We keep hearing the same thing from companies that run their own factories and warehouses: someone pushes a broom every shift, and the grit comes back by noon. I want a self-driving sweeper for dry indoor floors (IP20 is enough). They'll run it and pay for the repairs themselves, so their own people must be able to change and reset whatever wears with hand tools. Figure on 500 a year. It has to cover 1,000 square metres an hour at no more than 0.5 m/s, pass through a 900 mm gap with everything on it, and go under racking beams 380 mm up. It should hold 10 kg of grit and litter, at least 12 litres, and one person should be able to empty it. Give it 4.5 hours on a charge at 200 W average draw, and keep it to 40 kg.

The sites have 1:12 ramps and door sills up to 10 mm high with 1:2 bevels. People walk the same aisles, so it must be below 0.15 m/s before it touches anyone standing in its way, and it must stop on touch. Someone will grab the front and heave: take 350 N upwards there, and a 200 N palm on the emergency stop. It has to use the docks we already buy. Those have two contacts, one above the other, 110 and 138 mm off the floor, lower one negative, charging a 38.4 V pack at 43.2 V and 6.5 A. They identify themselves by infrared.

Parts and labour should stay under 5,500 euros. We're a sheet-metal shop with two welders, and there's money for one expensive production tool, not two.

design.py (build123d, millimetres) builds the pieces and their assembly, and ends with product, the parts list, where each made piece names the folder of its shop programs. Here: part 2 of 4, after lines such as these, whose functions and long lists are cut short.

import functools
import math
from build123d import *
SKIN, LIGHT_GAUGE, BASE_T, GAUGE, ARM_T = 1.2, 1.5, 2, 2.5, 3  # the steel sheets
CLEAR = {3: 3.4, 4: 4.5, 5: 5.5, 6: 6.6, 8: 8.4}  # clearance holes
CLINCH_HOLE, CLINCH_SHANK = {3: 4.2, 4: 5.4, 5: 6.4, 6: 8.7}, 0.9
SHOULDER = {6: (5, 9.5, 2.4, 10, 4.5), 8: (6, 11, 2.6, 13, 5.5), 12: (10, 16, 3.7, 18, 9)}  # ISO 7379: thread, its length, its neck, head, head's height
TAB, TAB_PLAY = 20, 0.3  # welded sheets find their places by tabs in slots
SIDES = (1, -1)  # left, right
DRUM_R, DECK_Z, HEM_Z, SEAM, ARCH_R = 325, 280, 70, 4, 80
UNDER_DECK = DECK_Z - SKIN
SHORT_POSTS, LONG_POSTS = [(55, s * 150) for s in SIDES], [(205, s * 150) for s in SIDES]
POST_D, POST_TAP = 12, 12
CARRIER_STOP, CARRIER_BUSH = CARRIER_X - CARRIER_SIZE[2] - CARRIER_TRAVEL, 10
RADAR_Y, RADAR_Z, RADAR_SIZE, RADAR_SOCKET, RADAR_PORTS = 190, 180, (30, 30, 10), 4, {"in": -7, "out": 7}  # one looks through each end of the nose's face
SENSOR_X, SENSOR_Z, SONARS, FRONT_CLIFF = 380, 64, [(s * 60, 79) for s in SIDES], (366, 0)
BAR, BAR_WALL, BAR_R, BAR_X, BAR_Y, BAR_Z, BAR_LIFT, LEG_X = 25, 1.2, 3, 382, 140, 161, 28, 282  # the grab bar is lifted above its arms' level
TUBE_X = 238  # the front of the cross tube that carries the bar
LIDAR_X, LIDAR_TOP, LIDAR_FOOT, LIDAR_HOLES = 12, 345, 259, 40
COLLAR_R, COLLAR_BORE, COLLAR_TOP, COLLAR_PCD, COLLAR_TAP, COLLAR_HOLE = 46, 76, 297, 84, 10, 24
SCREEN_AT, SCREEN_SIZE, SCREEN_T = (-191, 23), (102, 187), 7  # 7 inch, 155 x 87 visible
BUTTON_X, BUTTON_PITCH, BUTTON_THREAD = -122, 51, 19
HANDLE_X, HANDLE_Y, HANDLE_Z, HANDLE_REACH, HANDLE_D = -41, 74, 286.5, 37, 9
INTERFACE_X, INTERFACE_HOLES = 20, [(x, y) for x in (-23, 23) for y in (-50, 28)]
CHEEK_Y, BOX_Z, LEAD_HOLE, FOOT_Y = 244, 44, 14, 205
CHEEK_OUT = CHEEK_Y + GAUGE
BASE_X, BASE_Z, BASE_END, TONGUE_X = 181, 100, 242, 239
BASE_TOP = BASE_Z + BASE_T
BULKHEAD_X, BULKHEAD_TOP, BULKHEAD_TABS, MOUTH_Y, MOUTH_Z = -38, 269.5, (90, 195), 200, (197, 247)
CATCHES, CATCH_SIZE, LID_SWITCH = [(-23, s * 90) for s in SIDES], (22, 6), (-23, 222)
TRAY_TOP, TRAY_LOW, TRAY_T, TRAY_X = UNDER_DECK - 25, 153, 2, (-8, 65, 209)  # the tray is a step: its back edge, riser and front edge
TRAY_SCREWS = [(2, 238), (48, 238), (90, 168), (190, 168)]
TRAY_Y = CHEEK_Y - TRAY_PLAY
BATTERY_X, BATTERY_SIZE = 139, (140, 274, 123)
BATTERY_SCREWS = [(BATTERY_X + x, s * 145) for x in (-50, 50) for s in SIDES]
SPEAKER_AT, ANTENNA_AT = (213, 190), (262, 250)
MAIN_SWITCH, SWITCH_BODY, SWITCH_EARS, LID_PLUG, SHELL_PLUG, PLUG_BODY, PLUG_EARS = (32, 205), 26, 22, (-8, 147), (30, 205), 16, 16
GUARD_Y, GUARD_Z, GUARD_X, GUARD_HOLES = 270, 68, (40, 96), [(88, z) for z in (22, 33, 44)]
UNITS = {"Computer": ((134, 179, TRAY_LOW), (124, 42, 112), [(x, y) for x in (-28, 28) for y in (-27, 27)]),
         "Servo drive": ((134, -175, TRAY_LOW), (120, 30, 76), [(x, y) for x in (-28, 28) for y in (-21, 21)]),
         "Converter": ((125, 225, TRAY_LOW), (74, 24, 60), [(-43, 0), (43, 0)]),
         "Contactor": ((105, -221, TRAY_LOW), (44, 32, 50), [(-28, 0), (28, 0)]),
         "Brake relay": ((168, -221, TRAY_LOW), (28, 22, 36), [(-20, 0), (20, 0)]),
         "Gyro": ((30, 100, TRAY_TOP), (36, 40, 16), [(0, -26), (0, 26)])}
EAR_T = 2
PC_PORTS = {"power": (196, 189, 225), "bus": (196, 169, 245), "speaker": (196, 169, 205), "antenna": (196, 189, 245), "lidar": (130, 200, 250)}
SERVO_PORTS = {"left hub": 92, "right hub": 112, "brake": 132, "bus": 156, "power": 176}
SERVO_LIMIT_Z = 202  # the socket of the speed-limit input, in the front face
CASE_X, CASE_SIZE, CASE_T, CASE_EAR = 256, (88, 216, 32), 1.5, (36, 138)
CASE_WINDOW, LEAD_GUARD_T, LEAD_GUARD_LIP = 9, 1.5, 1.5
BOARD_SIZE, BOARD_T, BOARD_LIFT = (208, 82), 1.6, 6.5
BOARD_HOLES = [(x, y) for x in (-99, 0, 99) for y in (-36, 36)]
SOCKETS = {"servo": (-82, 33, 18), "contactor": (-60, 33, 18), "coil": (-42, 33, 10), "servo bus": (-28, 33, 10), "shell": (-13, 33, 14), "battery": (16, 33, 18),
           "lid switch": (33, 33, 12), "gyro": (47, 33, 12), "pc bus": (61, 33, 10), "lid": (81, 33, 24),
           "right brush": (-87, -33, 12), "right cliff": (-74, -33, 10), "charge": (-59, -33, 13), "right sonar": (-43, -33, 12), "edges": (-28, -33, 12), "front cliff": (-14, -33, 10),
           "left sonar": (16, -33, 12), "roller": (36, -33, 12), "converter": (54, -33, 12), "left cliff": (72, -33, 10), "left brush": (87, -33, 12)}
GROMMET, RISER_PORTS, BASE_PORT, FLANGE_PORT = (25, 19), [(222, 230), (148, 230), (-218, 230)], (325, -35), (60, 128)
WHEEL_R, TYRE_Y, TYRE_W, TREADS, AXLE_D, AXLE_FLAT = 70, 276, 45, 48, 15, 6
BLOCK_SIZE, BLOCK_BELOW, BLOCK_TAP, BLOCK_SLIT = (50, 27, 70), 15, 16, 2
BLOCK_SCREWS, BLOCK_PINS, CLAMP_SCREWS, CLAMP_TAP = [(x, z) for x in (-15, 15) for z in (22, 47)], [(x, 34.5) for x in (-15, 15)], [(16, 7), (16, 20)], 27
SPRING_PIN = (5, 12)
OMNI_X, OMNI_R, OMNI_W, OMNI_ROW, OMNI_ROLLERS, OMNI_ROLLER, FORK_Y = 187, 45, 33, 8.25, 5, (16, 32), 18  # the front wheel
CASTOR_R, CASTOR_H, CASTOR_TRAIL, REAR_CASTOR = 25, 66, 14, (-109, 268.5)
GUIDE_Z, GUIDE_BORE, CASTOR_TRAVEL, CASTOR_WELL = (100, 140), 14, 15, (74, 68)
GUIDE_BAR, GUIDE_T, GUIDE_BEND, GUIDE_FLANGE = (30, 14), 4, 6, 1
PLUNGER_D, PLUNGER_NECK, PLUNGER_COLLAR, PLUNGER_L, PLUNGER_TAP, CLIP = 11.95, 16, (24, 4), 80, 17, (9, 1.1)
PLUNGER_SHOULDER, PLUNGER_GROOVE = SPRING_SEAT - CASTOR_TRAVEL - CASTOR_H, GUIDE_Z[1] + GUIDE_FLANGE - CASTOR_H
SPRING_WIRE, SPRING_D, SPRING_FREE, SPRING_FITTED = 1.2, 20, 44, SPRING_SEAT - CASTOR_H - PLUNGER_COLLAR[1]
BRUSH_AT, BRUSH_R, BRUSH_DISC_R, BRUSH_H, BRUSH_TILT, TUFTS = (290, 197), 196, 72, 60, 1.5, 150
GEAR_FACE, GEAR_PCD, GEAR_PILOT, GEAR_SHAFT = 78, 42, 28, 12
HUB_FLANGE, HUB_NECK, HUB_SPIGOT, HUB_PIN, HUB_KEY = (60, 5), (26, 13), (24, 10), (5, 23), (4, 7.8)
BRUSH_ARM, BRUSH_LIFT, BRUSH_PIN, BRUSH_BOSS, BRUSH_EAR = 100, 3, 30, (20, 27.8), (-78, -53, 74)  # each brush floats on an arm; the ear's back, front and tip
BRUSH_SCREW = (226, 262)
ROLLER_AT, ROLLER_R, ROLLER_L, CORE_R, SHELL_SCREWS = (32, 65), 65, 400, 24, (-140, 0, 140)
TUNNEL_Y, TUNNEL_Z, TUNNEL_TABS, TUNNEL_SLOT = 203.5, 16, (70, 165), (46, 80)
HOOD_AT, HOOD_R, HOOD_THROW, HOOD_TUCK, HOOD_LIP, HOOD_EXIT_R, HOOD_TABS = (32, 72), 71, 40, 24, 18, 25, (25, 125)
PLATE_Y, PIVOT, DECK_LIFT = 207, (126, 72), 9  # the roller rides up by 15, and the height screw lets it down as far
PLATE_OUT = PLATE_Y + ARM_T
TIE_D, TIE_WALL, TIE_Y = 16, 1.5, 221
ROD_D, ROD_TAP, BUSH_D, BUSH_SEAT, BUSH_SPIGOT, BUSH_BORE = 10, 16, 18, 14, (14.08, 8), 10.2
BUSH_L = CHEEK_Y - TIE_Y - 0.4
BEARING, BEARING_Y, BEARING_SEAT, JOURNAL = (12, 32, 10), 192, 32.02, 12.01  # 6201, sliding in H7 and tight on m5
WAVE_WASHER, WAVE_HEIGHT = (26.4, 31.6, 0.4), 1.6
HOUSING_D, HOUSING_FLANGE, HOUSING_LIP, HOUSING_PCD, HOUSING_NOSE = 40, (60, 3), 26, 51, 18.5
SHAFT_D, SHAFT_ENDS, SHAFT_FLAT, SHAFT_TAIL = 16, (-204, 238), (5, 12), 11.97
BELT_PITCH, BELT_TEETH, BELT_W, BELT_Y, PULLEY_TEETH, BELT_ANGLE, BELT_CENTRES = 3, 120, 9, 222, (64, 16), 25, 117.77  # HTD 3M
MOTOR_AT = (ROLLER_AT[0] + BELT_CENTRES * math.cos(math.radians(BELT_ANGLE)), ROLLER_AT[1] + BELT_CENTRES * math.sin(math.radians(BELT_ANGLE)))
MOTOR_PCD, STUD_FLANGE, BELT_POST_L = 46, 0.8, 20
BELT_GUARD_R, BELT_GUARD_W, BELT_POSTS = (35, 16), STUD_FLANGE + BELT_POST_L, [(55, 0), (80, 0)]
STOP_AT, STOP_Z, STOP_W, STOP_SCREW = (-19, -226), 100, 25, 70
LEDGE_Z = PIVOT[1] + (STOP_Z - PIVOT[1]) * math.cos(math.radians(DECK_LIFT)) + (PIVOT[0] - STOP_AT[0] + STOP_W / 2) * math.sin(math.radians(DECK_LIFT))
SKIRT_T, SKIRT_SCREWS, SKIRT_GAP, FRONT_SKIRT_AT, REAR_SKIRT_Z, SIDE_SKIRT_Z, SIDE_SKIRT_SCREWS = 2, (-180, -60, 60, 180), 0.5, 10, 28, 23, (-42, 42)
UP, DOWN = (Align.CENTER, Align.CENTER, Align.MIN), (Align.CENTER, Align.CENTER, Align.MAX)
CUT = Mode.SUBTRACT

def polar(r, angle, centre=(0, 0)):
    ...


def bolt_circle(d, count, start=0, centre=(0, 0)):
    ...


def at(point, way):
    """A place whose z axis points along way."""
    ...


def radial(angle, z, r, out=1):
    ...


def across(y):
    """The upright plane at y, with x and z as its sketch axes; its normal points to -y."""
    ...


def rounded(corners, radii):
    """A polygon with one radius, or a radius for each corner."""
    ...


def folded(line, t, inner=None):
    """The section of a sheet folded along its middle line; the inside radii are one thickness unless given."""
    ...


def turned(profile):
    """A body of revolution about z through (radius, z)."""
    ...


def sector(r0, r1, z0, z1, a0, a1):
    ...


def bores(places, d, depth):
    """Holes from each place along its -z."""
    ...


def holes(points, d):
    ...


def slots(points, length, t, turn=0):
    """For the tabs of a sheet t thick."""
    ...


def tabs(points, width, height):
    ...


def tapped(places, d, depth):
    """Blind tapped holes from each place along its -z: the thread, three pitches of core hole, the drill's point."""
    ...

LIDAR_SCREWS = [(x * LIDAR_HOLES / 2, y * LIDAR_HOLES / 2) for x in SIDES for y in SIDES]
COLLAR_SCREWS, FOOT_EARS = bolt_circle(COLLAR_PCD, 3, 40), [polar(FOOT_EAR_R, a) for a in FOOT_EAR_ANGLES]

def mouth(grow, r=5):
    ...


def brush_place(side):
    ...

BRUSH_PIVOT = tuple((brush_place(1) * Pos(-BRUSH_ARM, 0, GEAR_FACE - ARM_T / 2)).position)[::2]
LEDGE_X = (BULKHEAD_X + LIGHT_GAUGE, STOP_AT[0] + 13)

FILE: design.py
def make_base_plate():
    """Its flange carries the tray; its two tabs pass through the cheeks and take the side brushes' height screws."""
    back, mid, (x, y) = BASE_X + BASE_T / 2, BASE_Z + BASE_T / 2, BRUSH_SCREW
    with BuildPart() as base:
        with BuildSketch(Plane.XZ):
            add(folded([(back, TRAY_LOW - TRAY_T), (back, mid), (400, mid)], BASE_T))
        extrude(amount=300, both=True)
        half = [(170, CHEEK_Y), (x - TAB / 2, CHEEK_Y), (x - TAB / 2, y + 9), (x + TAB / 2, y + 9), (x + TAB / 2, CHEEK_Y), (BASE_END, CHEEK_Y), (BASE_END, 148), (305, 148), (SENSOR_X + 6, 76)]
        radii = [0, 0, 5, 5, 0, 0, 8, 10, 5]
        with BuildSketch():
            add(rounded(half + [(x, -y) for x, y in half[::-1]], radii + radii[::-1]))
            add(holes(LONG_POSTS, CLEAR[4]) + holes([(x, s * y) for s in SIDES], CLINCH_HOLE[6]) + holes([BASE_PORT], GROMMET[0]), mode=CUT)
            add(holes([(LEG_X, s * (BAR_Y - BAR / 2)) for s in SIDES], 6), mode=CUT)  # vents of the legs
            add(holes([SPEAKER_AT] + bolt_circle(24, 6, 0, SPEAKER_AT), 6), mode=CUT)
            add(slots([(TUBE_X - BAR / 2, s * (FORK_Y + GAUGE / 2)) for s in SIDES], BAR, GAUGE), mode=CUT)
            add(slots([(TONGUE_X, 0), (SENSOR_X - LIGHT_GAUGE / 2, 0)], TAB, LIGHT_GAUGE, 90) + slots([(CARRIER_STOP - BASE_T / 2, 0)], TAB, BASE_T, 90), mode=CUT)
        extrude(amount=250, mode=Mode.INTERSECT)
        add(bores([at((BASE_X + BASE_T, *FLANGE_PORT), (1, 0, 0))], GROMMET[0], BASE_T), mode=CUT)
    return base.part


def make_bulkhead():
    mid, top = BULKHEAD_X + LIGHT_GAUGE / 2, BULKHEAD_TOP - LIGHT_GAUGE / 2
    half = [(208, 18), (208, 52), (CHEEK_Y, 52), (CHEEK_Y, 280), (56, 280), (56, 262)]
    with BuildPart() as wall:
        with BuildSketch(Plane.XZ):
            add(folded([(mid, 18), (mid, top), (-11, top)], LIGHT_GAUGE))
        extrude(amount=CHEEK_OUT, both=True)
        with BuildSketch(Plane.YZ):
            add(rounded(half + [(-y, z) for y, z in half[::-1]], [3, 3, 0, 0, 0, 3, 3, 0, 0, 0, 3, 3]))
            add(tabs([(s * (CHEEK_Y + GAUGE / 2), z) for s in SIDES for z in BULKHEAD_TABS], GAUGE, TAB))
            add(mouth(0), mode=CUT)
            add(slots([(s * (TUNNEL_Y + SKIN / 2), z) for s in SIDES for z in TUNNEL_TABS], TAB, SKIN, 90), mode=CUT)
            add(holes([(y, REAR_SKIRT_Z) for y in SKIRT_SCREWS], CLINCH_HOLE[4]), mode=CUT)
        extrude(amount=-50, mode=Mode.INTERSECT)
        add(bores([Pos(*p, DECK_Z) for p in CATCHES], CLEAR[4], 20), mode=CUT)
        add(bores([Pos(*LID_SWITCH, DECK_Z)], 8.3, 20), mode=CUT)
        with BuildSketch(Plane.XY.offset(BULKHEAD_TOP)):  # a nut driver reaches the roller's height screw through it
            SlotCenterPoint((STOP_AT[0] + 10, STOP_AT[1]), STOP_AT, 17)
        extrude(amount=-LIGHT_GAUGE, mode=CUT)
    return wall.part


def side_guard():
    """The wedge ahead of the wheel, which turns stones away from the tyre."""
    mid, (x0, x1) = GUARD_Y - LIGHT_GAUGE / 2, GUARD_X
    with BuildPart(mode=Mode.PRIVATE) as guard:
        with BuildSketch(Plane.YZ):
            add(folded([(CHEEK_OUT, GUARD_Z), (mid, GUARD_Z), (mid, 0)], LIGHT_GAUGE))
        extrude(amount=200)
        with BuildSketch(Plane.XZ):
            add(rounded([(x0, 80), (x0, TUNNEL_Z), (x1, TUNNEL_Z), (102, 20), (150, 35), (x1, 54), (x1, 80)], [0, 4, 3, 3, 1.5, 3, 0]))
            add(holes(GUARD_HOLES, CLEAR[3]), mode=CUT)
        extrude(amount=-300, mode=Mode.INTERSECT)
        with Locations((x0 + TAB, CHEEK_Y + GAUGE / 2, GUARD_Z)):
            Box(TAB, GAUGE, LIGHT_GAUGE)
    return guard.part


def make_left_guard():
    return side_guard()


def make_right_guard():
    return mirror(side_guard(), Plane.XZ)


def make_tongue():
    """It lies over the place where the brushes meet, and keeps what they flick from flying up."""
    with BuildPart() as tongue:
        with BuildSketch(Plane.XZ):
            add(folded([(TONGUE_X, BASE_Z), (TONGUE_X, 42), (350, 29)], LIGHT_GAUGE))
        extrude(amount=45, both=True)
        with Locations((TONGUE_X, 0, BASE_Z)):
            Box(LIGHT_GAUGE, TAB, BASE_T, align=UP)
    return tongue.part


def make_fork_plate():
    """It passes up through the base plate, and hands the front wheel's load to the cross tube."""
    back = TUBE_X - BAR
    with BuildPart() as plate:
        with BuildSketch(Plane.XZ):
            add(rounded([(back, BAR_Z), (back, BASE_Z), (BASE_X + 5, BASE_Z), (OMNI_X - 19, OMNI_R - 12), (OMNI_X + 10, OMNI_R - 12), (TUBE_X, 80), (TUBE_X, BAR_Z)], [0, 0, 0, 12, 12, 10, 0]))
            add(holes([(OMNI_X, OMNI_R)], CLEAR[8]), mode=CUT)
        extrude(amount=GAUGE / 2, both=True)
    return plate.part


def make_stop_ledge():
    """In the corner of the right cheek and the bulkhead; the roller's height screw hangs from it."""
    (x0, x1), y = LEDGE_X, STOP_AT[1] + 12
    with BuildPart() as ledge:
        with BuildSketch(Plane.XY.offset(LEDGE_Z)):
            add(rounded([(x0, -CHEEK_Y), (x1, -CHEEK_Y), (x1, y), (x0, y)], [0, 0, 8, 0]))
            add(tabs([(STOP_AT[0], -CHEEK_Y - GAUGE / 2)], TAB, GAUGE))
            add(holes([STOP_AT], CLINCH_HOLE[6]), mode=CUT)
        extrude(amount=GAUGE)
    return ledge.part


def make_castor_bracket():
    """A U of flat bar; the plunger's axis is z."""
    back, (z0, z1), (width, tip) = CHEEK_OUT + GUIDE_T / 2 - REAR_CASTOR[1], GUIDE_Z, GUIDE_BAR
    with BuildPart() as bracket:
        with BuildSketch(Plane.YZ):
            add(folded([(tip, z0 + GUIDE_T / 2), (back, z0 + GUIDE_T / 2), (back, z1 - GUIDE_T / 2), (tip, z1 - GUIDE_T / 2)], GUIDE_T, [GUIDE_BEND] * 2))
        extrude(amount=width / 2, both=True)
        add(bores([Pos(0, 0, z1)], GUIDE_BORE, z1 - z0), mode=CUT)
    return bracket.part


def make_castor_plunger():
    r, neck, collar, groove = PLUNGER_D / 2, PLUNGER_NECK / 2, PLUNGER_COLLAR[0] / 2, PLUNGER_GROOVE + CLIP[1] + 0.05
    with BuildPart() as plunger:
        add(turned([(0, 0), (collar, 0), (collar, PLUNGER_COLLAR[1]), (neck, PLUNGER_COLLAR[1]), (neck, PLUNGER_SHOULDER), (r, PLUNGER_SHOULDER), (r, PLUNGER_GROOVE),
                    (CLIP[0] / 2, PLUNGER_GROOVE), (CLIP[0] / 2, groove), (r, groove), (r, PLUNGER_L - 0.8), (r - 0.8, PLUNGER_L), (0, PLUNGER_L)]))
        add(tapped([at((0, 0, 0), (0, 0, -1))], 8, PLUNGER_TAP), mode=CUT)
    return plunger.part


def sleeve(outer, bore, length):
    return turned([(bore / 2, 0), (outer / 2, 0), (outer / 2, length), (bore / 2, length)])


def make_castor_spring():
    return sleeve(SPRING_D, SPRING_D - 2 * SPRING_WIRE, SPRING_FITTED)


def tapped_rod(d, length, thread, depth):
    with BuildPart(mode=Mode.PRIVATE) as rod:
        Cylinder(d / 2, length, align=UP)
        chamfer(rod.edges().filter_by(GeomType.CIRCLE), 0.4)
        add(tapped([at((0, 0, length * (s > 0)), (0, 0, s)) for s in SIDES], thread, depth), mode=CUT)
    return rod.part


def make_deck_post():
    return tapped_rod(POST_D, UNDER_DECK - BASE_TOP, 4, POST_TAP)


def make_axle_block():
    """A slit clamp, with a set screw on the axle's flat. The axle lies on the origin along y; the face at y = 0 bears on the cheek."""
    (w, l, h), pin = BLOCK_SIZE, SPRING_PIN[0] / 2
    below = [at((*p, -BLOCK_BELOW), (0, 0, -1)) for p in CLAMP_SCREWS]
    with BuildPart() as block:
        with BuildSketch(Plane.XZ):
            with Locations((0, h / 2 - BLOCK_BELOW)):
                Rectangle(w, h)
            Circle(AXLE_D / 2 + 0.01, mode=CUT)
            Rectangle(w, BLOCK_SLIT, align=(Align.MIN, Align.CENTER), mode=CUT)
        extrude(amount=-l)
        add(tapped([at((x, 0, z), (0, -1, 0)) for x, z in BLOCK_SCREWS], 6, BLOCK_TAP), mode=CUT)
        add([at((x, 0, z), (0, 1, 0)) * turned([(0, 0), (pin, 0), (pin, SPRING_PIN[1]), (0, SPRING_PIN[1] + 0.6 * pin)]) for x, z in BLOCK_PINS], mode=CUT)
        add(at((0, l, 0), (0, -1, 0)) * turned([(0, 0), (AXLE_D / 2 + 0.8, 0), (0, AXLE_D / 2 + 0.8)]), mode=CUT)
        add(tapped(below, 5, CLAMP_TAP) + bores(below, CLEAR[5], BLOCK_BELOW), mode=CUT)
        add(bores([at((0, l / 2, -BLOCK_BELOW), (0, 0, -1))], 6, BLOCK_BELOW), mode=CUT)
    return block.part


UNIT_SCREWS = [(x + u, y + v, z) for (x, y, z), _, spots in UNITS.values() for u, v in spots] + [(LIDAR_X + x, y, TRAY_TOP) for x, y in FOOT_EARS]


def make_tray():
    """A step over the hood: the lidar stands on top, the battery and the drives below, just ahead of the wheels."""
    (back, riser, front), top, low, side, flat = TRAY_X, TRAY_TOP - TRAY_T / 2, TRAY_LOW - TRAY_T / 2, TRAY_Y - TRAY_T / 2, CHEEK_Y - 3 * TRAY_T
    with BuildPart() as tray:
        with BuildSketch(Plane.XZ):
            add(folded([(back, top), (riser, top), (riser, low), (front, low)], TRAY_T))
        extrude(amount=flat, both=True)
        for x0, x1, z, edge in ((back, riser - 7, top, top - 24), (riser + 7, front, low, low + 26)):
            with BuildSketch(Plane.YZ.offset(x0)):
                add(folded([(-side, edge), (-side, z), (side, z), (side, edge)], TRAY_T))
            extrude(amount=x1 - x0)
        with BuildSketch(Plane.XY.offset(TRAY_TOP)):
            add(rounded([(back, -52), (back, 52), (BULKHEAD_X + 3, 52), (BULKHEAD_X + 3, -52)], [0, 0, 5, 5]))
        extrude(amount=-TRAY_T)
        with BuildSketch(Plane.XY.offset(TRAY_TOP)):
            add(holes([p[:2] for p in UNIT_SCREWS], CLINCH_HOLE[4]) + holes(BATTERY_SCREWS, CLINCH_HOLE[6]) + holes(SHORT_POSTS, CLEAR[4]) + holes([(LIDAR_X, 0)], GROMMET[0]))
            add(holes([(LIDAR_X + x, y) for x, y in COLLAR_SCREWS], 9))  # for the heads under the lidar's foot
            for x, y in LONG_POSTS:
                SlotCenterPoint((x + 5, y), (x, y), POST_D + 2)
        extrude(amount=-TRAY_TOP, mode=CUT)
        add(bores([at((riser + TRAY_T / 2, *p), (1, 0, 0)) for p in RISER_PORTS], GROMMET[0], TRAY_T), mode=CUT)
        add(bores([at((x, s * TRAY_Y, z), (0, s, 0)) for s in SIDES for x, z in TRAY_SCREWS], CLINCH_HOLE[5], TRAY_T), mode=CUT)
    return tray.part


CASE_Z, CASE_STUDS = BAR_Z + BAR, [(0, s * (BAR_Y - BAR / 2)) for s in SIDES]
BOARD_SCREWS = [(-v, u) for u, v in BOARD_HOLES]


def make_board_plate():
    """It lies on the cross tube and the bar's arms."""
    with BuildPart() as plate:
        with BuildSketch():
            RectangleRounded(*CASE_SIZE[:2], 2)
            RectangleRounded(CASE_EAR[0], 2 * CASE_EAR[1], 4)
            add(holes(CASE_STUDS, 6.2) + holes(BOARD_SCREWS, CLINCH_HOLE[3]), mode=CUT)
        extrude(amount=CASE_T)
    return plate.part


def make_board_cover():
    """It stands on z = 0, with a window for the plug over each socket."""
    (l, w, h), t = CASE_SIZE, CASE_T
    x, y, top = (l - t) / 2, (w - t) / 2, h - t / 2
    with BuildPart() as cover:
        with BuildSketch(Plane.YZ):
            add(folded([(-CASE_EAR[1], t / 2), (-y, t / 2), (-y, top), (y, top), (y, t / 2), (CASE_EAR[1], t / 2)], t))
        extrude(amount=l / 2 - 2 * t - 0.2, both=True)
        with BuildSketch(Plane.XZ):
            add(folded([(-x, 0), (-x, top), (x, top), (x, 0)], t))
        extrude(amount=w / 2 - 2 * t - 0.2, both=True)
        with BuildSketch():
            add(holes(CASE_STUDS, 6.2))
            for u, v, n in SOCKETS.values():
                with Locations((-v, u)):
                    RectangleRounded(CASE_WINDOW, n, 1)
            add([Pos(a * (l + CASE_EAR[0]) / 2, b * (w / 2 + 4 * t + 20)) * Face(Wire.make_rect(l, 40)) for a in SIDES for b in SIDES])  # the flanges narrow to ears
        extrude(amount=h, mode=CUT)
    return cover.part


def make_lead_guard():
    """Rubber over the cover's windows: it stretches round the plugs, and keeps the leads off the metal's edges."""
    with BuildPart() as guard:
        with BuildSketch():
            RectangleRounded(BOARD_SIZE[1], BOARD_SIZE[0], 3)
            for u, v, n in SOCKETS.values():
                with Locations((-v, u)):
                    SlotOverall(n - 2 * LEAD_GUARD_LIP, CASE_WINDOW - 2 * LEAD_GUARD_LIP, rotation=90, mode=CUT)
        extrude(amount=LEAD_GUARD_T)
    return guard.part


def make_controller_board():
    with BuildPart() as board:
        with BuildSketch():
            Rectangle(*BOARD_SIZE)
            add(holes(BOARD_HOLES, 3.2), mode=CUT)
        extrude(amount=BOARD_T)
    return board.part


# ---------------------------------------------------------------- side brush drive
def make_brush_bracket():
    """The arm, flat about z = 0: the motor stands on the origin, the boss is welded to its back, and its ear rests on the height screw."""
    (x0, x1, tip), root, y1 = BRUSH_EAR, BRUSH_BOSS[0] / 2 - BRUSH_ARM, CHEEK_Y - GUIDE_FLANGE - BRUSH_AT[1]
    screw = (brush_place(1).inverse() * Pos(*BRUSH_SCREW, BRUSH_PIVOT[1])).position
    with BuildPart() as bracket:
        with BuildSketch():
            add(rounded([(root, y1 - BRUSH_BOSS[1]), (-14, -31), (31, -31), (31, 31), (x1, y1 - 4), (x1, tip), (x0, tip), (x0, y1 - 1), (root, y1 - 1)], [0, 30, 25, 25, 4, 6, 6, 3, 0]))
            Circle(GEAR_PILOT / 2 + 0.1, mode=CUT)
            add(holes(bolt_circle(GEAR_PCD, 4, 45), CLEAR[4]), mode=CUT)
            with Locations((screw.X, screw.Y)):
                SlotCenterToCenter(1.5, CLEAR[6], mode=CUT)
        extrude(amount=ARM_T / 2, both=True)
    return bracket.part


def make_brush_boss():
    r, b, l = BRUSH_BOSS[0] / 2, GUIDE_BORE / 2, BRUSH_BOSS[1]
    return turned([(b + 0.5, 0), (r, 0), (r, l), (b + 0.5, l), (b, l - 0.5), (b, 0.5)])


def make_brush_hub():
    """The face that the brush bears on is z = 0."""
    bore, flange, neck, spigot = GEAR_SHAFT / 2 + 0.01, HUB_FLANGE[0] / 2, HUB_NECK[0] / 2, HUB_SPIGOT[0] / 2
    with BuildPart() as hub:
        add(turned([(bore, -HUB_SPIGOT[1]), (spigot - 1, -HUB_SPIGOT[1]), (spigot, 1 - HUB_SPIGOT[1]), (spigot, 0), (flange, 0), (flange, HUB_FLANGE[1]), (neck, HUB_FLANGE[1]),
                    (neck, HUB_NECK[1] - 0.5), (neck - 0.5, HUB_NECK[1]), (bore, HUB_NECK[1])]))
        Box(HUB_KEY[1], HUB_KEY[0], 40, align=(Align.MIN, Align.CENTER, Align.CENTER), mode=CUT)
        add(bores([Pos(0, s * HUB_PIN[1], HUB_FLANGE[1]) for s in SIDES], HUB_PIN[0], HUB_FLANGE[1]), mode=CUT)
    return hub.part


# ---------------------------------------------------------------- roller: fixed tunnel and floating arms
HOUSING_SCREWS = bolt_circle(HOUSING_PCD, 3, 90)
MOTOR_SCREWS = bolt_circle(MOTOR_PCD, 4, BELT_ANGLE, MOTOR_AT)

BELT_FRAME = Pos(*ROLLER_AT) * Rot(0, 0, BELT_ANGLE)
BELT_POST_SPOTS = [tuple((BELT_FRAME * Pos(*p)).position)[:2] for p in BELT_POSTS]


def roller_arm(top, radii):
    """It covers the slot in the tunnel's side."""
    (x, z), (px, pz) = ROLLER_AT, PIVOT
    with BuildSketch(mode=Mode.PRIVATE) as plate:
        add(rounded([(x - 36, z - 36), (x + 18, z - 36), (px - 26, pz - 16), (px + 16, pz - 16), *top], [30, 25, 20, 14, *radii]))
        add(holes([ROLLER_AT], HOUSING_D + 0.2) + holes([PIVOT], TIE_D + TAB_PLAY) + holes([(x + u, z + v) for u, v in HOUSING_SCREWS], 4), mode=CUT)
    return plate.sketch


def make_motor_plate():
    x, z = MOTOR_AT
    with BuildPart() as plate:
        with BuildSketch(across(PLATE_OUT)):
            add(roller_arm([(PIVOT[0] + 16, 80), (x + 31, 92), (x + 31, z + 31), (x - 25, z + 31), (95, 116), (ROLLER_AT[0] - 36, 116)], [5, 20, 30, 25, 10, 12]))
            with Locations(MOTOR_AT):
                SlotCenterToCenter(4, 25.2, rotation=BELT_ANGLE, mode=CUT)
            with Locations(*MOTOR_SCREWS):
                SlotCenterToCenter(4, CLEAR[4], rotation=BELT_ANGLE, mode=CUT)  # the motor slides to tighten the belt
        extrude(amount=ARM_T)
    return plate.part


def make_stop_plate():
    mid, (x, y), bend = -PLATE_Y - ARM_T / 2, STOP_AT, STOP_Z - 3 * ARM_T
    x0, x1 = x - STOP_W / 2, x + STOP_W / 2
    with BuildPart() as plate:
        with BuildSketch(across(-PLATE_Y)):
            add(roller_arm([(PIVOT[0] + 16, PIVOT[1] + 16), (95, 92), (62, 116), (x1 + 5, 116), (x1 + 5, bend - 3), (x1, bend - 3), (x1, bend), (x0, bend), (x0, 76), (ROLLER_AT[0] - 36, 62)],
                           [14, 20, 12, 8, 2, 2, 0, 0, 8, 2]))
        extrude(amount=ARM_T)
        with BuildSketch(Plane.YZ.offset(x)):  # the tab that rests on the height screw's nut
            add(folded([(mid, bend), (mid, STOP_Z - ARM_T / 2), (y - 10, STOP_Z - ARM_T / 2)], ARM_T))
        extrude(amount=STOP_W / 2, both=True)
        with BuildSketch(Plane.XY.offset(STOP_Z)):
            SlotCenterPoint((x - 1.2, y), (x + 3.4, y), CLEAR[6] + 0.4)
        extrude(amount=-ARM_T, mode=CUT)
    return plate.part


def make_tie_tube():
    """It makes the two arms move as one; its ends are reamed for the bushes."""
    r, b, seat, deep = TIE_D / 2, TIE_D / 2 - TIE_WALL, BUSH_SEAT / 2, TIE_Y - BUSH_SPIGOT[1] - 2
    return turned([(r, -TIE_Y), (r, TIE_Y), (seat, TIE_Y), (seat, deep), (b, deep), (b, -deep), (seat, -deep), (seat, -TIE_Y)])


def on_hood(r, angle, along):
    """A point on the tangent at this angle; along counts upward."""
    return polar(along, angle + 90, polar(r, angle, HOOD_AT))


def on_lip(r, z):
    return on_hood(r, -HOOD_TUCK, (z - on_hood(r, -HOOD_TUCK, 0)[1]) / math.cos(math.radians(HOOD_TUCK)))


def hood_line(r, low, top):
    """From the height low round the roller, up the throw to the height top, and level to the bulkhead."""
    return [on_lip(r, low), on_hood(r, -HOOD_TUCK, r * math.tan(math.radians(HOOD_THROW + HOOD_TUCK) / 2)),
            on_hood(r, HOOD_THROW, (top - on_hood(r, HOOD_THROW, 0)[1]) / math.cos(math.radians(HOOD_THROW))), (BULKHEAD_X + LIGHT_GAUGE, top)]


def hood_place(r, angle, along):
    x, z = on_hood(r, angle, along)
    return Plane((x, 0, z), x_dir=(0, 1, 0), z_dir=(math.cos(math.radians(angle)), 0, math.sin(math.radians(angle)))).location


FRONT_SKIRT = hood_place(HOOD_R + SKIN, -HOOD_TUCK, -FRONT_SKIRT_AT)


def make_hood():
    """Its lip tucks back under the roller, clear of the side brushes; its top turns the dirt level into the mouth, and is welded to the bulkhead."""
    r = HOOD_R + SKIN / 2
    with BuildPart() as hood:
        with BuildSketch(Plane.XZ):
            add(folded(hood_line(r, on_hood(r, -HOOD_TUCK, -HOOD_LIP)[1], MOUTH_Z[1] + 0.4), SKIN, [HOOD_R, HOOD_EXIT_R]))
        extrude(amount=TUNNEL_Y, both=True)
        with Locations(*[hood_place(r, HOOD_THROW, along) for along in HOOD_TABS]):
            Box(2 * (TUNNEL_Y + SKIN), TAB, SKIN)
        add(bores([FRONT_SKIRT * Pos(y, 0) for y in SKIRT_SCREWS], CLINCH_HOLE[4], SKIN), mode=CUT)
    return hood.part


def make_tunnel_side():
    """The bearing's housing comes up its slot from below."""
    back, r, (x, _), (slot, top) = BULKHEAD_X + LIGHT_GAUGE, HOOD_R + SKIN + 4, ROLLER_AT, TUNNEL_SLOT
    with BuildPart() as side:
        with BuildSketch(Plane.XZ):
            add(rounded([(back, TUNNEL_Z), *hood_line(r, TUNNEL_Z, MOUTH_Z[1] + 4)], [0, 2, r, HOOD_EXIT_R, 0]))
            add(tabs([(back - LIGHT_GAUGE / 2, z) for z in TUNNEL_TABS], LIGHT_GAUGE, TAB))
            SlotCenterPoint((x, 0), (x, top), slot, mode=CUT)
            add(slots([on_hood(HOOD_R + SKIN / 2, HOOD_THROW, along) for along in HOOD_TABS], TAB, SKIN, HOOD_THROW + 90), mode=CUT)
            add(holes([(x + u, SIDE_SKIRT_Z) for u in SIDE_SKIRT_SCREWS], CLINCH_HOLE[4]), mode=CUT)
        extrude(amount=SKIN / 2, both=True)
    return side.part


def pear(r1, r2):
    """The outline round two circles: one on the large pulley at the origin, one on the small pulley on +x."""
    a = math.degrees(math.acos((r1 - r2) / BELT_CENTRES))
    (x1, y1), (x2, y2) = polar(r1, a), polar(r2, a, (BELT_CENTRES, 0))
    with BuildSketch(mode=Mode.PRIVATE) as outline:
        with BuildLine():
            Line((x1, y1), (x2, y2))
            ThreePointArc((x2, y2), (BELT_CENTRES + r2, 0), (x2, -y2))
            Line((x2, -y2), (x1, -y1))
            ThreePointArc((x1, -y1), (-r1, 0), (x1, y1))
        make_face()
    return outline.sketch


def make_belt_guard():
    (r1, r2), slant = BELT_GUARD_R, math.degrees(math.acos((BELT_GUARD_R[0] - BELT_GUARD_R[1]) / BELT_CENTRES))
    with BuildPart() as guard:
        with BuildSketch(across(PLATE_OUT + BELT_GUARD_W)):
            add(BELT_FRAME * pear(r1, r2))
            add(BELT_FRAME * pear(r1 - SKIN, r2 - SKIN), mode=CUT)
            with Locations(BELT_FRAME * Pos(*polar((r1 + r2) / 2, slant, (BELT_CENTRES / 2, 0)))):
                Rectangle(6, 1, rotation=slant, mode=CUT)  # where the strip's ends meet
        extrude(amount=BELT_GUARD_W)
    return guard.part


def make_belt_cover():
    """The pulleys' hubs pass through it, and a key reaches the motor's inner screw."""
    with BuildPart() as cover:
        with BuildSketch():
            add(pear(*BELT_GUARD_R))
            add(holes([(0, 0)], 27) + holes([(BELT_CENTRES, 0)], 23) + holes(BELT_POSTS, CLEAR[4]), mode=CUT)
            add(holes([(BELT_CENTRES - MOTOR_PCD / 2, 0)], 7), mode=CUT)
        extrude(amount=SKIN / 2, both=True)
    return cover.part


def make_pivot_rod():
    return tapped_rod(ROD_D, 2 * CHEEK_Y, 6, ROD_TAP)


def make_pivot_bush():
    b, s, r = BUSH_BORE / 2, BUSH_SPIGOT[0] / 2, BUSH_D / 2
    return turned([(b, -BUSH_SPIGOT[1]), (s - 0.5, -BUSH_SPIGOT[1]), (s, 0.5 - BUSH_SPIGOT[1]), (s, 0), (r, 0), (r, BUSH_L), (b, BUSH_L)])


HOUSING_SEAT = BEARING_Y + BEARING[2] + WAVE_HEIGHT - PLATE_OUT


def make_bearing_housing():
    """The flange bears on the plate at z = 0; the nose reaches into the roller's end, as a thread guard."""
    seat, r, flange = BEARING_SEAT / 2, HOUSING_D / 2, HOUSING_FLANGE[0] / 2
    with BuildPart() as housing:
        add(turned([(seat + 0.5, -HOUSING_NOSE), (r - 0.5, -HOUSING_NOSE), (r, 0.5 - HOUSING_NOSE), (r, 0), (flange, 0), (flange, HOUSING_FLANGE[1]), (HOUSING_LIP / 2, HOUSING_FLANGE[1]),
                    (HOUSING_LIP / 2, HOUSING_SEAT), (seat, HOUSING_SEAT), (seat, 0.5 - HOUSING_NOSE)]))
        add(bores([Pos(*p, HOUSING_FLANGE[1]) for p in HOUSING_SCREWS], CLEAR[4], HOUSING_FLANGE[1]), mode=CUT)
    return housing.part


def make_roller_shaft():
    (z0, z1), r, seat, tail, end = SHAFT_ENDS, SHAFT_D / 2, JOURNAL / 2, SHAFT_TAIL / 2, BEARING_Y + BEARING[2] + 1
    with BuildPart() as shaft:
        add(turned([(0, z0), (seat - 0.8, z0), (seat, z0 + 0.8), (seat, -BEARING_Y), (r, -BEARING_Y), (r, BEARING_Y), (seat, BEARING_Y), (seat, end), (tail, end + 1),
                    (tail, z1 - 0.8), (tail - 0.8, z1), (0, z1)]))
        add(bores([at((0, r, z), (0, 1, 0)) for z in SHELL_SCREWS], CLEAR[5], SHAFT_D), mode=CUT)
        with Locations((0, SHAFT_FLAT[0], z1)):
            Box(20, 5, SHAFT_FLAT[1], align=(Align.CENTER, Align.MIN, Align.MAX), mode=CUT)
    return shaft.part


def strip(outline, screws, t, slot=0):
    with BuildPart(mode=Mode.PRIVATE) as part:
        with BuildSketch():
            add(rounded(outline, 2))
            with Locations(*[(x, 0) for x in screws]):
                SlotCenterToCenter(slot, CLEAR[4], rotation=90, mode=CUT) if slot else Circle(CLEAR[4] / 2, mode=CUT)
        extrude(amount=t)
    return part.part


def make_rear_skirt():
    return strip([(-204, SKIRT_GAP - REAR_SKIRT_Z), (204, SKIRT_GAP - REAR_SKIRT_Z), (204, 9), (-204, 9)], SKIRT_SCREWS, SKIRT_T, 4)


def make_front_skirt():
    """It trails to the floor over the roller's whole width: litter lifts it, and thrown grit shuts it."""
    y, low = TUNNEL_Y - 0.5, (SKIRT_GAP - (FRONT_SKIRT * Pos(0, 0, SKIRT_T)).position.Z) / math.cos(math.radians(HOOD_TUCK))
    return strip([(-y, low), (y, low), (y, 9), (-y, 9)], SKIRT_SCREWS, SKIRT_T, 4)


def make_side_skirt():
    """It closes the side from the rear skirt to the front one."""
    back, top = BULKHEAD_X + LIGHT_GAUGE + 0.5, SIDE_SKIRT_Z + 7
    outline = [(back, SKIRT_GAP), *[on_lip(HOOD_R - 0.5, z) for z in (SKIRT_GAP, top)], (back, top)]
    return strip([(x - ROLLER_AT[0], z - SIDE_SKIRT_Z) for x, z in outline], SIDE_SKIRT_SCREWS, SKIRT_T, 2)


def make_long_strip():
    return strip([(-198, -7), (198, -7), (198, 7), (-198, 7)], SKIRT_SCREWS, SKIN)


def make_short_strip():
    return strip([(-49, -7), (49, -7), (49, 7), (-49, 7)], SIDE_SKIRT_SCREWS, SKIN)


# ---------------------------------------------------------------- bought: hub motor; z points outward from the tyre's inner face
HUB_BEARINGS, COVER_SCREW_SPOTS, COVER_PIN_SPOTS = (4, 47), bolt_circle(106, 3, 70), bolt_circle(112, 3, 40)


def make_hub_tyre():
    with BuildPart() as tyre:
        with BuildSketch(Plane.XZ):
            add(rounded([(58, 0), (WHEEL_R, 0), (WHEEL_R, TYRE_W), (58, TYRE_W)], [0, 4, 4, 0]))
            with Locations(*[(WHEEL_R, TYRE_W * k / 3) for k in (1, 2)]):
                Rectangle(3, 1.5, mode=CUT)
        revolve(axis=Axis.Z)
        for z, start in ((0, 0), (TYRE_W * 2 / 3 + 2, 0), (TYRE_W / 3 + 1, 180 / TREADS)):
            with BuildSketch(Plane.XY.offset(z)):
                with PolarLocations(WHEEL_R, TREADS, start + 1):
                    Rectangle(3.6, 1.4)
            extrude(amount=TYRE_W / 3 - 2, mode=CUT)
        add(bores([Pos(*p, TYRE_W) for p in bolt_circle(125, TREADS, 1 + 180 / TREADS)], 4.5, 6), mode=CUT)
        add(bores([Pos(*p, TYRE_W) for d in (120, 129) for p in bolt_circle(d, TREADS, 1)], 1.5, 1), mode=CUT)
    return tyre.part


def make_hub_shell():
    """Rim and stepped outer cover."""
    with BuildPart() as shell:
        add(turned([(58, 3), (58, 44.5), (48, 44.5), (48, 46), (46, 46), (46, 57), (32, 66.5), (29, 66.5), (28.5, 67), (22, 67), (22, 66.3), (20.5, 66.3), (20.5, 67), (11, 67), (11, 65.5), (9, 65.5), (9, 68), (8, 69), (0, 69),
                    (0, 62), (14, 62), (14, 56), (16, 56), (16, 47), (20, 47), (20, 62), (30, 62), (43, 54), (43, 39), (54, 39), (54, 3)]))
        add(bores([Pos(*p, 44.5) for p in COVER_SCREW_SPOTS], 3, 4) + bores([Pos(*p, 44.5) for p in COVER_PIN_SPOTS], 2, 4), mode=CUT)
    return shell.part


def make_hub_cover():
    return turned([(13, -1), (22, -1), (26, 0), (58, 0), (58, 3), (20, 3), (20, 13), (16, 13), (16, 4), (13, 4)])


def make_hub_screw():
    return keyed(turned([(0, -4), (1.5, -4), (1.5, 0), (2.8, 0), (2.8, 0.6), (1.8, 1.2), (0, 1.2)]), 2, 1.2, 1)


def make_hub_pin():
    return turned([(0, -4), (1, -4), (1, 0), (1.4, 0), (1, 0.5), (0, 0.5)])


def make_hub_magnets():
    """Thirty magnets in a steel ring."""
    with BuildPart() as ring:
        with BuildSketch(Plane.XY.offset(10)):
            Circle(54)
            Circle(48.5, mode=CUT)
            with PolarLocations(49, 30):
                Rectangle(4, 0.8, mode=CUT)
        extrude(amount=24)
    return ring.part


def make_hub_stator():
    """Twenty-seven wound teeth."""
    with BuildPart() as stator:
        with BuildSketch(Plane.XY.offset(10)):
            Circle(48)
            Circle(45.5, mode=CUT)
            with PolarLocations(47, 27, 180 / 27):
                Rectangle(4, 2, mode=CUT)
            Circle(33)
            Circle(29, mode=CUT)
        extrude(amount=24)
        with Locations((0, 0, 22)), PolarLocations(39.2, 27):
            Box(13, 6.6, 30)
    return stator.part


def make_hub_axle():
    """The hollow shaft with its flat, and the spider that carries the stator."""
    r, end = AXLE_D / 2, CHEEK_OUT - TYRE_Y
    with BuildPart() as axle:
        add(turned([(4, end), (r - 0.5, end), (r, end + 0.5), (r, 13), (10, 13), (10, 20), (29, 20), (29, 24), (10, 24), (10, 47), (r, 47), (r, 56), (0, 56), (0, 34), (4, 34)]))
        with Locations((0, -AXLE_FLAT, end)):
            Box(20, 5, BLOCK_SIZE[1], align=(Align.CENTER, Align.MAX, Align.MIN), mode=CUT)
        add(bores([radial(90, 29, 11)], 8, 11), mode=CUT)
    return axle.part


def make_hub_hall_board():
    return sector(24, 42, 37, 38.2, 50, 130)


def make_hub_seal():
    return turned([(AXLE_D / 2 - 0.7, -1), (13, -1), (13, 3), (11, 3), (11, 1), (AXLE_D / 2 - 0.7, 1.5)])


def raceway(bore, outside, width, play):
    r, ball = bore / 2 + 0.16 * (outside - bore) + play, 0.25 * width - play
    return [(r, 0), (r, width / 2 - ball), (r - 0.8, width / 2 - ball), (r - 0.8, width / 2 + ball), (r, width / 2 + ball), (r, width)]


def inner_ring(bore, outside, width):
    return turned([(bore / 2, 0), *raceway(bore, outside, width, 0), (bore / 2, width)])


def outer_ring(bore, outside, width):
    """With the balls and seals."""
    return turned([(outside / 2, 0), *raceway(bore, outside, width, 0.04), (outside / 2, width)])


# ---------------------------------------------------------------- bought: brushes, motors, belt, castors
def make_side_brush():
    def star(r, depth, z):
        return Wire.make_polygon([(*polar(r - depth * (k % 2), k * 180 / TUFTS), z) for k in range(2 * TUFTS)])

    d, web = BRUSH_DISC_R, BRUSH_H - HUB_SPIGOT[1]
    with BuildPart() as brush:
        add(Solid.make_loft([star(BRUSH_R, 7, 0), star(d, 7 * d / BRUSH_R, BRUSH_H - 2)], ruled=True))
        Cone(BRUSH_R - 9, d - 20, web, align=UP, mode=CUT)
        with Locations((0, 0, BRUSH_H)):
            Cylinder(d + 1, 4, align=DOWN)
        add(bores([Pos(0, 0, BRUSH_H)], HUB_SPIGOT[0] + 0.3, 20), mode=CUT)
        add(bores([Pos(0, s * HUB_PIN[1], BRUSH_H) for s in SIDES], HUB_PIN[0] + 0.3, 8), mode=CUT)
    return brush.part


def make_gear_motor():
    """Its face is z = 0 and the shaft points down."""
    with BuildPart() as motor:
        add(turned([(7.6, -2.5), (GEAR_PILOT / 2, -2.5), (GEAR_PILOT / 2, 0), (26, 0), (26, 53), (22.5, 53), (22.5, 116), (8, 116), (8, 120), (0, 120), (0, 20), (7.6, 20)]))
        add(bores([at((*p, 0), (0, 0, -1)) for p in bolt_circle(GEAR_PCD, 4, 45)], 4, 10), mode=CUT)
    return motor.part


def make_gear_shaft():
    """With its key, and tapped for the brush's bolt."""
    r, shoulder, end = GEAR_SHAFT / 2, BRUSH_H + HUB_NECK[1] - GEAR_FACE, BRUSH_H - HUB_SPIGOT[1] + 0.5 - GEAR_FACE
    with BuildPart() as shaft:
        add(turned([(2.5, end), (r - 0.5, end), (r, end + 0.5), (r, shoulder), (7.5, shoulder), (7.5, 19.9), (0, 19.9), (0, end + 16), (2.5, end + 16)]))
        with Locations((5.5, 0, shoulder - 11)):
            Box(4, HUB_KEY[0] - 0.02, 16)
    return shaft.part


def roller_half(upper):
    """A half shell with four rows of tufts; the roller's axis is z."""
    with BuildPart(mode=Mode.PRIVATE) as half:
        add(turned([(SHAFT_D / 2, -190), (21, -190), (21, -ROLLER_L / 2), (CORE_R, -ROLLER_L / 2), (CORE_R, ROLLER_L / 2), (21, ROLLER_L / 2), (21, 190), (SHAFT_D / 2, 190)]))
        split(bisect_by=Plane((0, 0.2, 0), z_dir=(0, 1, 0)))
        for row in range(4):
            with BuildSketch(Plane.XZ.rotated((0, 0, 22.5 + 45 * row))):
                with Locations(*[(0, 19.2 * k - 187.2 + 9.6 * (row % 2)) for k in range(20)]):
                    Polygon((CORE_R - 2, -4), (ROLLER_R - 0.1, -9), (ROLLER_R - 0.1, 9), (CORE_R - 2, 4), align=None)
            extrude(amount=2, both=True)
        places = [at((0, CORE_R + 1, z), (0, 1, 0)) for z in SHELL_SCREWS]
        add(bores(places, 5 if upper else CLEAR[5], CORE_R), mode=CUT)
        if not upper:
            add(bores(places, 9.5, 8), mode=CUT)
    return half.part


def make_roller_motor():
    """Its face is z = 0 and the shaft points up."""
    with BuildPart() as motor:
        add(turned([(4.05, 2), (12.5, 2), (12.5, 0), (31.5, 0), (31.5, -102), (29, -105), (0, -105), (0, -90), (24.5, -90), (24.5, -14), (4.05, -14)]))
        add(bores([Pos(*p) for p in bolt_circle(MOTOR_PCD, 4, 45)], 4, 10), mode=CUT)
    return motor.part


def make_roller_rotor():
    end = BELT_Y + 16 - PLATE_Y
    with BuildPart() as rotor:
        add(turned([(0, end), (3.5, end), (4, end - 0.5), (4, -14.1), (8, -14.1), (8, -20), (24, -20), (24, -72), (11, -72), (11, -89.9), (0, -89.9)]))
        with Locations((0, 3.5, end)):
            Box(10, 2, 14, align=(Align.CENTER, Align.MIN, Align.MAX), mode=CUT)
    return rotor.part


PITCH_R = [n * BELT_PITCH / (2 * math.pi) for n in PULLEY_TEETH]
BELT_SLANT = math.asin((PITCH_R[0] - PITCH_R[1]) / BELT_CENTRES)
BELT_BACK, BELT_LAND, BELT_TOOTH = 0.85, 0.38, [(-0.9, 0), (-0.65, 0.9), (0, 1.17), (0.65, 0.9), (0.9, 0)]


def make_belt():
    """The large pulley turns about the origin, the small one on +x."""
    (r1, r2), a = PITCH_R, BELT_SLANT
    run = BELT_CENTRES * math.cos(a)

    def point(s, h):
        if s < run:
            return (r1 + h) * math.sin(a) + s * math.cos(a), (r1 + h) * math.cos(a) - s * math.sin(a)
        if (s := s - run) < r2 * (math.pi - 2 * a):
            return polar(r2 + h, math.degrees(math.pi / 2 - a - s / r2), (BELT_CENTRES, 0))
        if (s := s - r2 * (math.pi - 2 * a)) < run:
            return BELT_CENTRES + (r2 + h) * math.sin(a) - s * math.cos(a), -(r2 + h) * math.cos(a) - s * math.sin(a)
        return polar(r1 + h, math.degrees(a - math.pi / 2 - (s - run) / r1))

    with BuildPart() as belt:
        with BuildSketch():
            add(pear(r1 + BELT_BACK, r2 + BELT_BACK))
            add(rounded([point((k + 0.5) * BELT_PITCH + u, -BELT_LAND - h) for k in range(BELT_TEETH) for u, h in BELT_TOOTH], 0), mode=CUT)
        extrude(amount=BELT_W / 2, both=True)
    return belt.part


def pulley(k, bore, hub):
    """The teeth are centred on z = 0; the hub, with its set screw on +y, lies above."""
    r, run = PITCH_R[k] - BELT_LAND - 0.03, BELT_CENTRES * math.cos(BELT_SLANT)
    first = 90 - math.degrees(BELT_SLANT + (BELT_PITCH / 2 - k * run) / PITCH_R[k]) + BELT_ANGLE
    with BuildPart(mode=Mode.PRIVATE) as wheel:
        with BuildSketch():
            Circle(r)
            with PolarLocations(r, PULLEY_TEETH[k], 180 - first):
                SlotOverall(2.6, 2, mode=CUT)
        extrude(amount=5.5, both=True)
        with Locations((0, 0, 5.5)):
            Cylinder(hub / 2, 10.5, align=UP)
        if k:
            with Locations((0, 0, -6), (0, 0, 6)):
                Cylinder(r + 2, 1)
        Cylinder(bore / 2, 40, mode=CUT)
        add(bores([at((0, hub / 2, 11), (0, 1, 0))], 4, hub / 2), mode=CUT)
    return wheel.part


def make_castor_head():
    """The head seats at z = 0; an M8 stem above, the king pin below."""
    return turned([(0, 15), (3.2, 15), (4, 14.2), (4, 0), (14, 0), (16, -2), (16, -4), (6, -4), (6, -6.4), (8.5, -6.4), (8.5, -8.4), (0, -8.4)])


def make_castor_fork():
    axle = (-CASTOR_TRAIL, CASTOR_R - CASTOR_H)
    with BuildPart() as fork:
        with BuildSketch(Plane.XY.offset(-4.2)):
            Circle(16)
            Rectangle(20, 24)
            Circle(6.1, mode=CUT)
        extrude(amount=-2)
        for s in SIDES:
            with BuildSketch(across(s * 11)):
                Polygon((-10, -5), (axle[0] - 6, axle[1]), (axle[0] + 5, axle[1] - 3), (10, -5), align=None)
                add(holes([axle], 12.4))
            extrude(amount=1, both=True)
        with Locations(at((axle[0], 0, axle[1]), (0, 1, 0))):
            Cylinder(3, 27)
    return fork.part


def make_castor_wheel():
    with BuildPart() as wheel:
        add(sleeve(2 * CASTOR_R, 6.2, 18).moved(Pos(0, 0, -9)))
        fillet([e for e in wheel.edges().filter_by(GeomType.CIRCLE) if e.radius > 10], 3)
        add(sleeve(12, 6.2, 19.6).moved(Pos(0, 0, -9.8)))
    return wheel.part


OMNI_ARM = OMNI_R - OMNI_ROLLER[0] / 2
OMNI_SPOTS = [Rot(0, 0, 180 * (2 * k + (s < 0)) / OMNI_ROLLERS - 90) * at((OMNI_ARM, 0, s * OMNI_ROW), (0, 1, 0)) for s in SIDES for k in range(OMNI_ROLLERS)]


def make_omni_hub():
    """Two spiders with the rollers' pins; the wheel's axis is z."""
    d, l = OMNI_ROLLER
    with BuildPart() as hub:
        with Locations(*[(0, 0, s * OMNI_ROW) for s in SIDES]):
            Cylinder(OMNI_R - 1.5, 10)
        Cylinder(OMNI_ARM - d / 2 - 2, OMNI_W)
        with Locations(*OMNI_SPOTS):
            Cylinder(d / 2 + 0.6, l + 0.6, mode=CUT)
            Cylinder(1.5, l + 4)
        Cylinder(6.04, OMNI_W, mode=CUT)
    return hub.part


def make_omni_roller():
    l = OMNI_ROLLER[1] / 2
    end = math.sqrt(OMNI_R ** 2 - l ** 2) - OMNI_ARM
    with BuildPart() as roller:
        with BuildSketch(Plane.XZ):
            with BuildLine():
                Polyline((end, l), (1.55, l), (1.55, -l), (end, -l))
                RadiusArc((end, -l), (end, l), -OMNI_R)
            make_face()
        revolve(axis=Axis.Z)
    return roller.part


def make_omni_sleeve():
    """The inner rings and their spacers, which the bolt clamps."""
    b, w = CLEAR[8] / 2 - 0.1, OMNI_W / 2 + 0.1
    return turned([(b, -FORK_Y), (8, -FORK_Y), (8, -w), (6, -w), (6, w), (8, w), (8, FORK_Y), (b, FORK_Y)])


# ---------------------------------------------------------------- bought: electrics and fittings
def make_lidar():
    """Its foot is z = 0; the post at the back stands in the blind sector."""
    top, neck = LIDAR_TOP - LIDAR_FOOT, COLLAR_TOP - LIDAR_FOOT
    with BuildPart() as lidar:
        with BuildSketch():
            RectangleRounded(56, 56, 7)
        extrude(amount=neck - 3)
        chamfer(lidar.edges().group_by(Axis.Z)[-1], 2)
        add(turned([(0, neck - 3), (27, neck - 3), (27, neck), (25, neck + 2), (23, top - 13), (0, top - 13)]))
        with BuildSketch(Plane.XY.offset(top - 13)) as cap:
            Circle(26.5)
            add(rounded([(-44, -8), (-20, -8), (-20, 8), (-44, 8)], [2, 0, 0, 2]))
            fillet(cap.vertices().filter_by_position(Axis.X, -27, -23), 10)
        extrude(amount=13)
        fillet(lidar.edges().group_by(Axis.Z)[-1], 1)
        with BuildSketch(Plane.XY.offset(neck + 0.5)):
            add(rounded([(-44, -8), (-27, -8), (-27, 8), (-44, 8)], 2))
        extrude(amount=top - neck - 13.5)
        with Locations((-34, 0, neck + 0.5)):
            Box(22, 26, 3, align=UP)
        add(bores([at((*p, 0), (0, 0, -1)) for p in LIDAR_SCREWS], 3, 8), mode=CUT)
    return lidar.part


def make_screen():
    """The bezel lies flush in the window; its lip is taped under the lid."""
    with BuildPart() as screen:
        with BuildSketch():
            RectangleRounded(*SCREEN_SIZE, 2)
        extrude(amount=SKIN)
        Box(SCREEN_SIZE[0] + 8, SCREEN_SIZE[1] + 8, SCREEN_T, align=DOWN)
        with Locations((0, 0, SKIN)):
            Box(87, 155, 1, align=DOWN, mode=CUT)
        add(bores([at((INTERFACE_X + x, y, -7), (0, 0, -1)) for x, y in INTERFACE_HOLES], 3, 5.5), mode=CUT)
    return screen.part


def make_screen_glass():
    return Solid.make_box(87, 155, 1, Plane((-43.5, -77.5, SKIN - 1)))


def make_interface_board():
    with BuildPart() as board:
        Box(56, 110, 1.6, align=DOWN)
        with Locations((0, -25, -1.6), (0, 5, -1.6)):
            Box(18, 18, 3, align=DOWN)
        with Locations((18, 45, -1.6)):
            Box(14, 16, 8, align=DOWN)
        add(bores([Pos(*p) for p in INTERFACE_HOLES], 3.2, 1.6), mode=CUT)
    return board.part


def button_body(bezel, height):
    r = BUTTON_THREAD / 2
    return turned([(0, -29), (8, -29), (8, -14), (r, -14), (r, 0), (bezel / 2, 0), (bezel / 2, height), (0, height)])


def button_cap(profile, edge):
    with BuildPart(mode=Mode.PRIVATE) as cap:
        add(turned([(0, profile[0][1]), *profile, (0, profile[-1][1])]))
        fillet(cap.edges().group_by(Axis.Z)[-1], edge)
    return cap.part


def make_handle_post():
    """Slotted to the back and top; the pivot is part of it."""
    z = HANDLE_Z - DECK_Z
    with BuildPart() as post:
        add(turned([(0, -5.5), (3, -5.5), (3, 0), (7, 0), (7, 12.5), (6.5, 13), (0, 13)]))
        with Locations((-5 + 3.1, 0, z - 4.6)):
            Box(10, 4.2, 20, align=UP, mode=CUT)
        with Locations(at((0, 0, z), (0, 1, 0))):
            Cylinder(1.5, 8)
    return post.part


def make_handle_bail():
    """The pivots lie on the y axis."""
    with BuildPart() as bail:
        with BuildLine() as path:
            FilletPolyline((-7.2, -HANDLE_Y), (-HANDLE_REACH, -HANDLE_Y), (-HANDLE_REACH, HANDLE_Y), (-7.2, HANDLE_Y), radius=8)
        with BuildSketch(Plane(path.line @ 0, z_dir=path.line % 0)):
            Circle(HANDLE_D / 2)
        sweep()
        for s in SIDES:
            with BuildSketch(across(s * HANDLE_Y)):
                SlotCenterPoint((-4, 0), (0, 0), 6)
                Circle(1.55, mode=CUT)
            extrude(amount=2, both=True)
    return bail.part


def electric_box(size, ears, fins=0, sockets=()):
    """A cased unit that stands on z = 0, with ears for M4."""
    l, w, h = size
    with BuildPart(mode=Mode.PRIVATE) as unit:
        with BuildSketch():
            RectangleRounded(l, w, 4)
        extrude(amount=h)
        if fins:
            with Locations((0, 0, h)), GridLocations(0, (w - 10) / fins, 1, fins):
                Box(l, 4, 4, align=DOWN, mode=CUT)
            with Locations(*sockets):
                Box(13, 13, 12, mode=CUT)
        if ears:
            with BuildSketch(), Locations(*ears):
                RectangleRounded(12, 12, 1)
                Circle(CLEAR[4] / 2, mode=CUT)
            extrude(amount=EAR_T)
    return unit.part


def make_computer():
    foot, size, spots = UNITS["Computer"]
    return electric_box(size, spots, 4, [Vector(p) - Vector(foot) for p in PC_PORTS.values()])


def make_servo_drive():
    foot, size, spots = UNITS["Servo drive"]
    return electric_box(size, spots, 3, [(x - foot[0], 0, size[2]) for x in SERVO_PORTS.values()] + [(size[0] / 2, 0, SERVO_LIMIT_Z - foot[2])])


def make_radar():
    """Its taped face is z = 0; two keyed sockets in its back put it in series with its twin."""
    with BuildPart() as radar:
        with BuildSketch():
            RectangleRounded(*RADAR_SIZE[:2], 3)
        extrude(amount=-RADAR_SIZE[2])
        with Locations(*[(0, y, -RADAR_SIZE[2]) for y in RADAR_PORTS.values()]):
            Box(10, 5, RADAR_SOCKET, align=UP, mode=CUT)
    return radar.part


def make_battery():
    with BuildPart() as battery:
        add(electric_box(BATTERY_SIZE, ()))
        with BuildSketch(), Locations(*[(x - BATTERY_X, y) for x, y in BATTERY_SCREWS]):
            RectangleRounded(16, 18, 1)
            Circle(CLEAR[6] / 2, mode=CUT)
        extrude(amount=EAR_T)
        with Locations(*[(0, s * BATTERY_SIZE[1] / 2, BATTERY_SIZE[2] - 20) for s in SIDES]):  # grips
            Box(80, 16, 22, mode=CUT)
    return battery.part


def barrel(head, height, thread, length):
    """A panel part: the head stands on z = 0, the threaded barrel goes down."""
    return turned([(0, -length), (thread / 2, -length), (thread / 2, 0), (head / 2, 0), (head / 2, height - 0.8), (head / 2 - 0.8, height), (0, height)])


def flanged(head, height, body, length, ears):
    """A panel part that two M4 screws hold from outside."""
    with BuildPart(mode=Mode.PRIVATE) as part:
        add(barrel(head, height, body, length))
        with BuildSketch():
            SlotCenterToCenter(2 * ears, 11)
            add(holes([(s * ears, 0) for s in SIDES], CLEAR[4]), mode=CUT)
        extrude(amount=EAR_T)
    return part.part


def make_main_switch():
    with BuildPart() as switch:
        add(flanged(31, 4, SWITCH_BODY, 26, SWITCH_EARS))
        Box(8, 22, 16, align=UP)
    return switch.part


def cable_clip(height):
    """Stuck on at z = 0; the cable runs along y."""
    with BuildPart(mode=Mode.PRIVATE) as clip:
        Box(12, 12, 1.5, align=UP)
        with BuildSketch(Plane.XZ):
            Rectangle(3, height, align=(Align.CENTER, Align.MIN))
            with Locations((0, height)):
                Circle(3.8)
                Circle(2.6, mode=CUT)
                Rectangle(2.5, 5, align=(Align.CENTER, Align.MIN), mode=CUT)
        extrude(amount=2.5, both=True)
    return clip.part


def make_nose_insert():
    return turned([(1.5, -5), (2, -5), (2, 0), (1.5, 0)])


def grommet(hole, bore, t):
    r, b = hole / 2, bore / 2
    return turned([(b, -t - 2.5), (r - 0.5, -t - 2.5), (r + 1.2, -t), (r, -t), (r, 0), (r + 2, 0), (r + 2, 1.8), (b, 1.8)])


def cable_bush(hole, t):
    """It snaps in from below z = 0, and stays within the sheet."""
    r = hole / 2
    return turned([(r - 0.5, -1.5), (r + 2, -1.5), (r + 2, 0), (r, 0), (r, t - 0.1), (r - 1.5, t - 0.1), (r - 1.5, -0.5)])


def make_guide_bush():
    return turned([(6, -8), (6.7, -8), (7.02, -7.5), (7.02, 0), (10, 0), (10, GUIDE_FLANGE), (6, GUIDE_FLANGE)])


def keyed(part, af, z, depth):
    """With a hexagon socket."""
    with BuildPart(mode=Mode.PRIVATE) as screw:
        add(part)
        with BuildSketch(Plane.XY.offset(z)):
            RegularPolygon(af / 2, 6, major_radius=False)
        extrude(amount=-depth, mode=CUT)
    return screw.part


def shank(d, length):
    return [(0, -length), (0.38 * d, -length), (d / 2, 0.12 * d - length), (d / 2, 0)]


@functools.cache
def button_screw(d, length):  # ISO 7380
    head, h, af = {3: (5.7, 1.65, 2), 4: (7.6, 2.2, 2.5), 5: (9.5, 2.75, 3), 6: (10.5, 3.3, 4)}[d]
    with BuildPart(mode=Mode.PRIVATE) as screw:
        with BuildSketch(Plane.XZ):
            with BuildLine():
                Polyline((0.62 * af, h), (0, h), *shank(d, length), (head / 2, 0), (head / 2, 0.15 * h))
                RadiusArc((head / 2, 0.15 * h), (0.62 * af, h), -0.62 * head)
            make_face()
        revolve(axis=Axis.Z)
    return keyed(screw.part, af, h, 0.6 * h)


@functools.cache
def cap_screw(d, length):  # ISO 4762
    head, af = {4: (7, 3), 5: (8.5, 4), 6: (10, 5)}[d]
    return keyed(turned([*shank(d, length), (head / 2, 0), (head / 2, 0.9 * d), (0.45 * head, d), (0, d)]), af, d, d / 2)

def shoulder_screw(d, length):  # ISO 7379; the shoulder stands on z = 0
    m, thread, neck, head, h = SHOULDER[d]
    profile = [*shank(m, thread)[:3], (m / 2, -neck), (0.38 * m, -neck), (0.38 * m, 0), (d / 2 - 0.01, 0), (d / 2 - 0.01, length), (head / 2, length), (head / 2, length + h), (0, length + h)]
    return keyed(turned(profile), d / 2, length + h, 0.6 * h)


def set_screw(d, length):  # ISO 4026
    return keyed(turned([*shank(d, length), (0, 0)]), d / 2, 0, d / 2)


def nut(d, af, h):
    with BuildPart(mode=Mode.PRIVATE) as part:
        with BuildSketch():
            RegularPolygon(af / 2, 6, major_radius=False)
            Circle(d / 2, mode=CUT)
        extrude(amount=h)
    return part.part
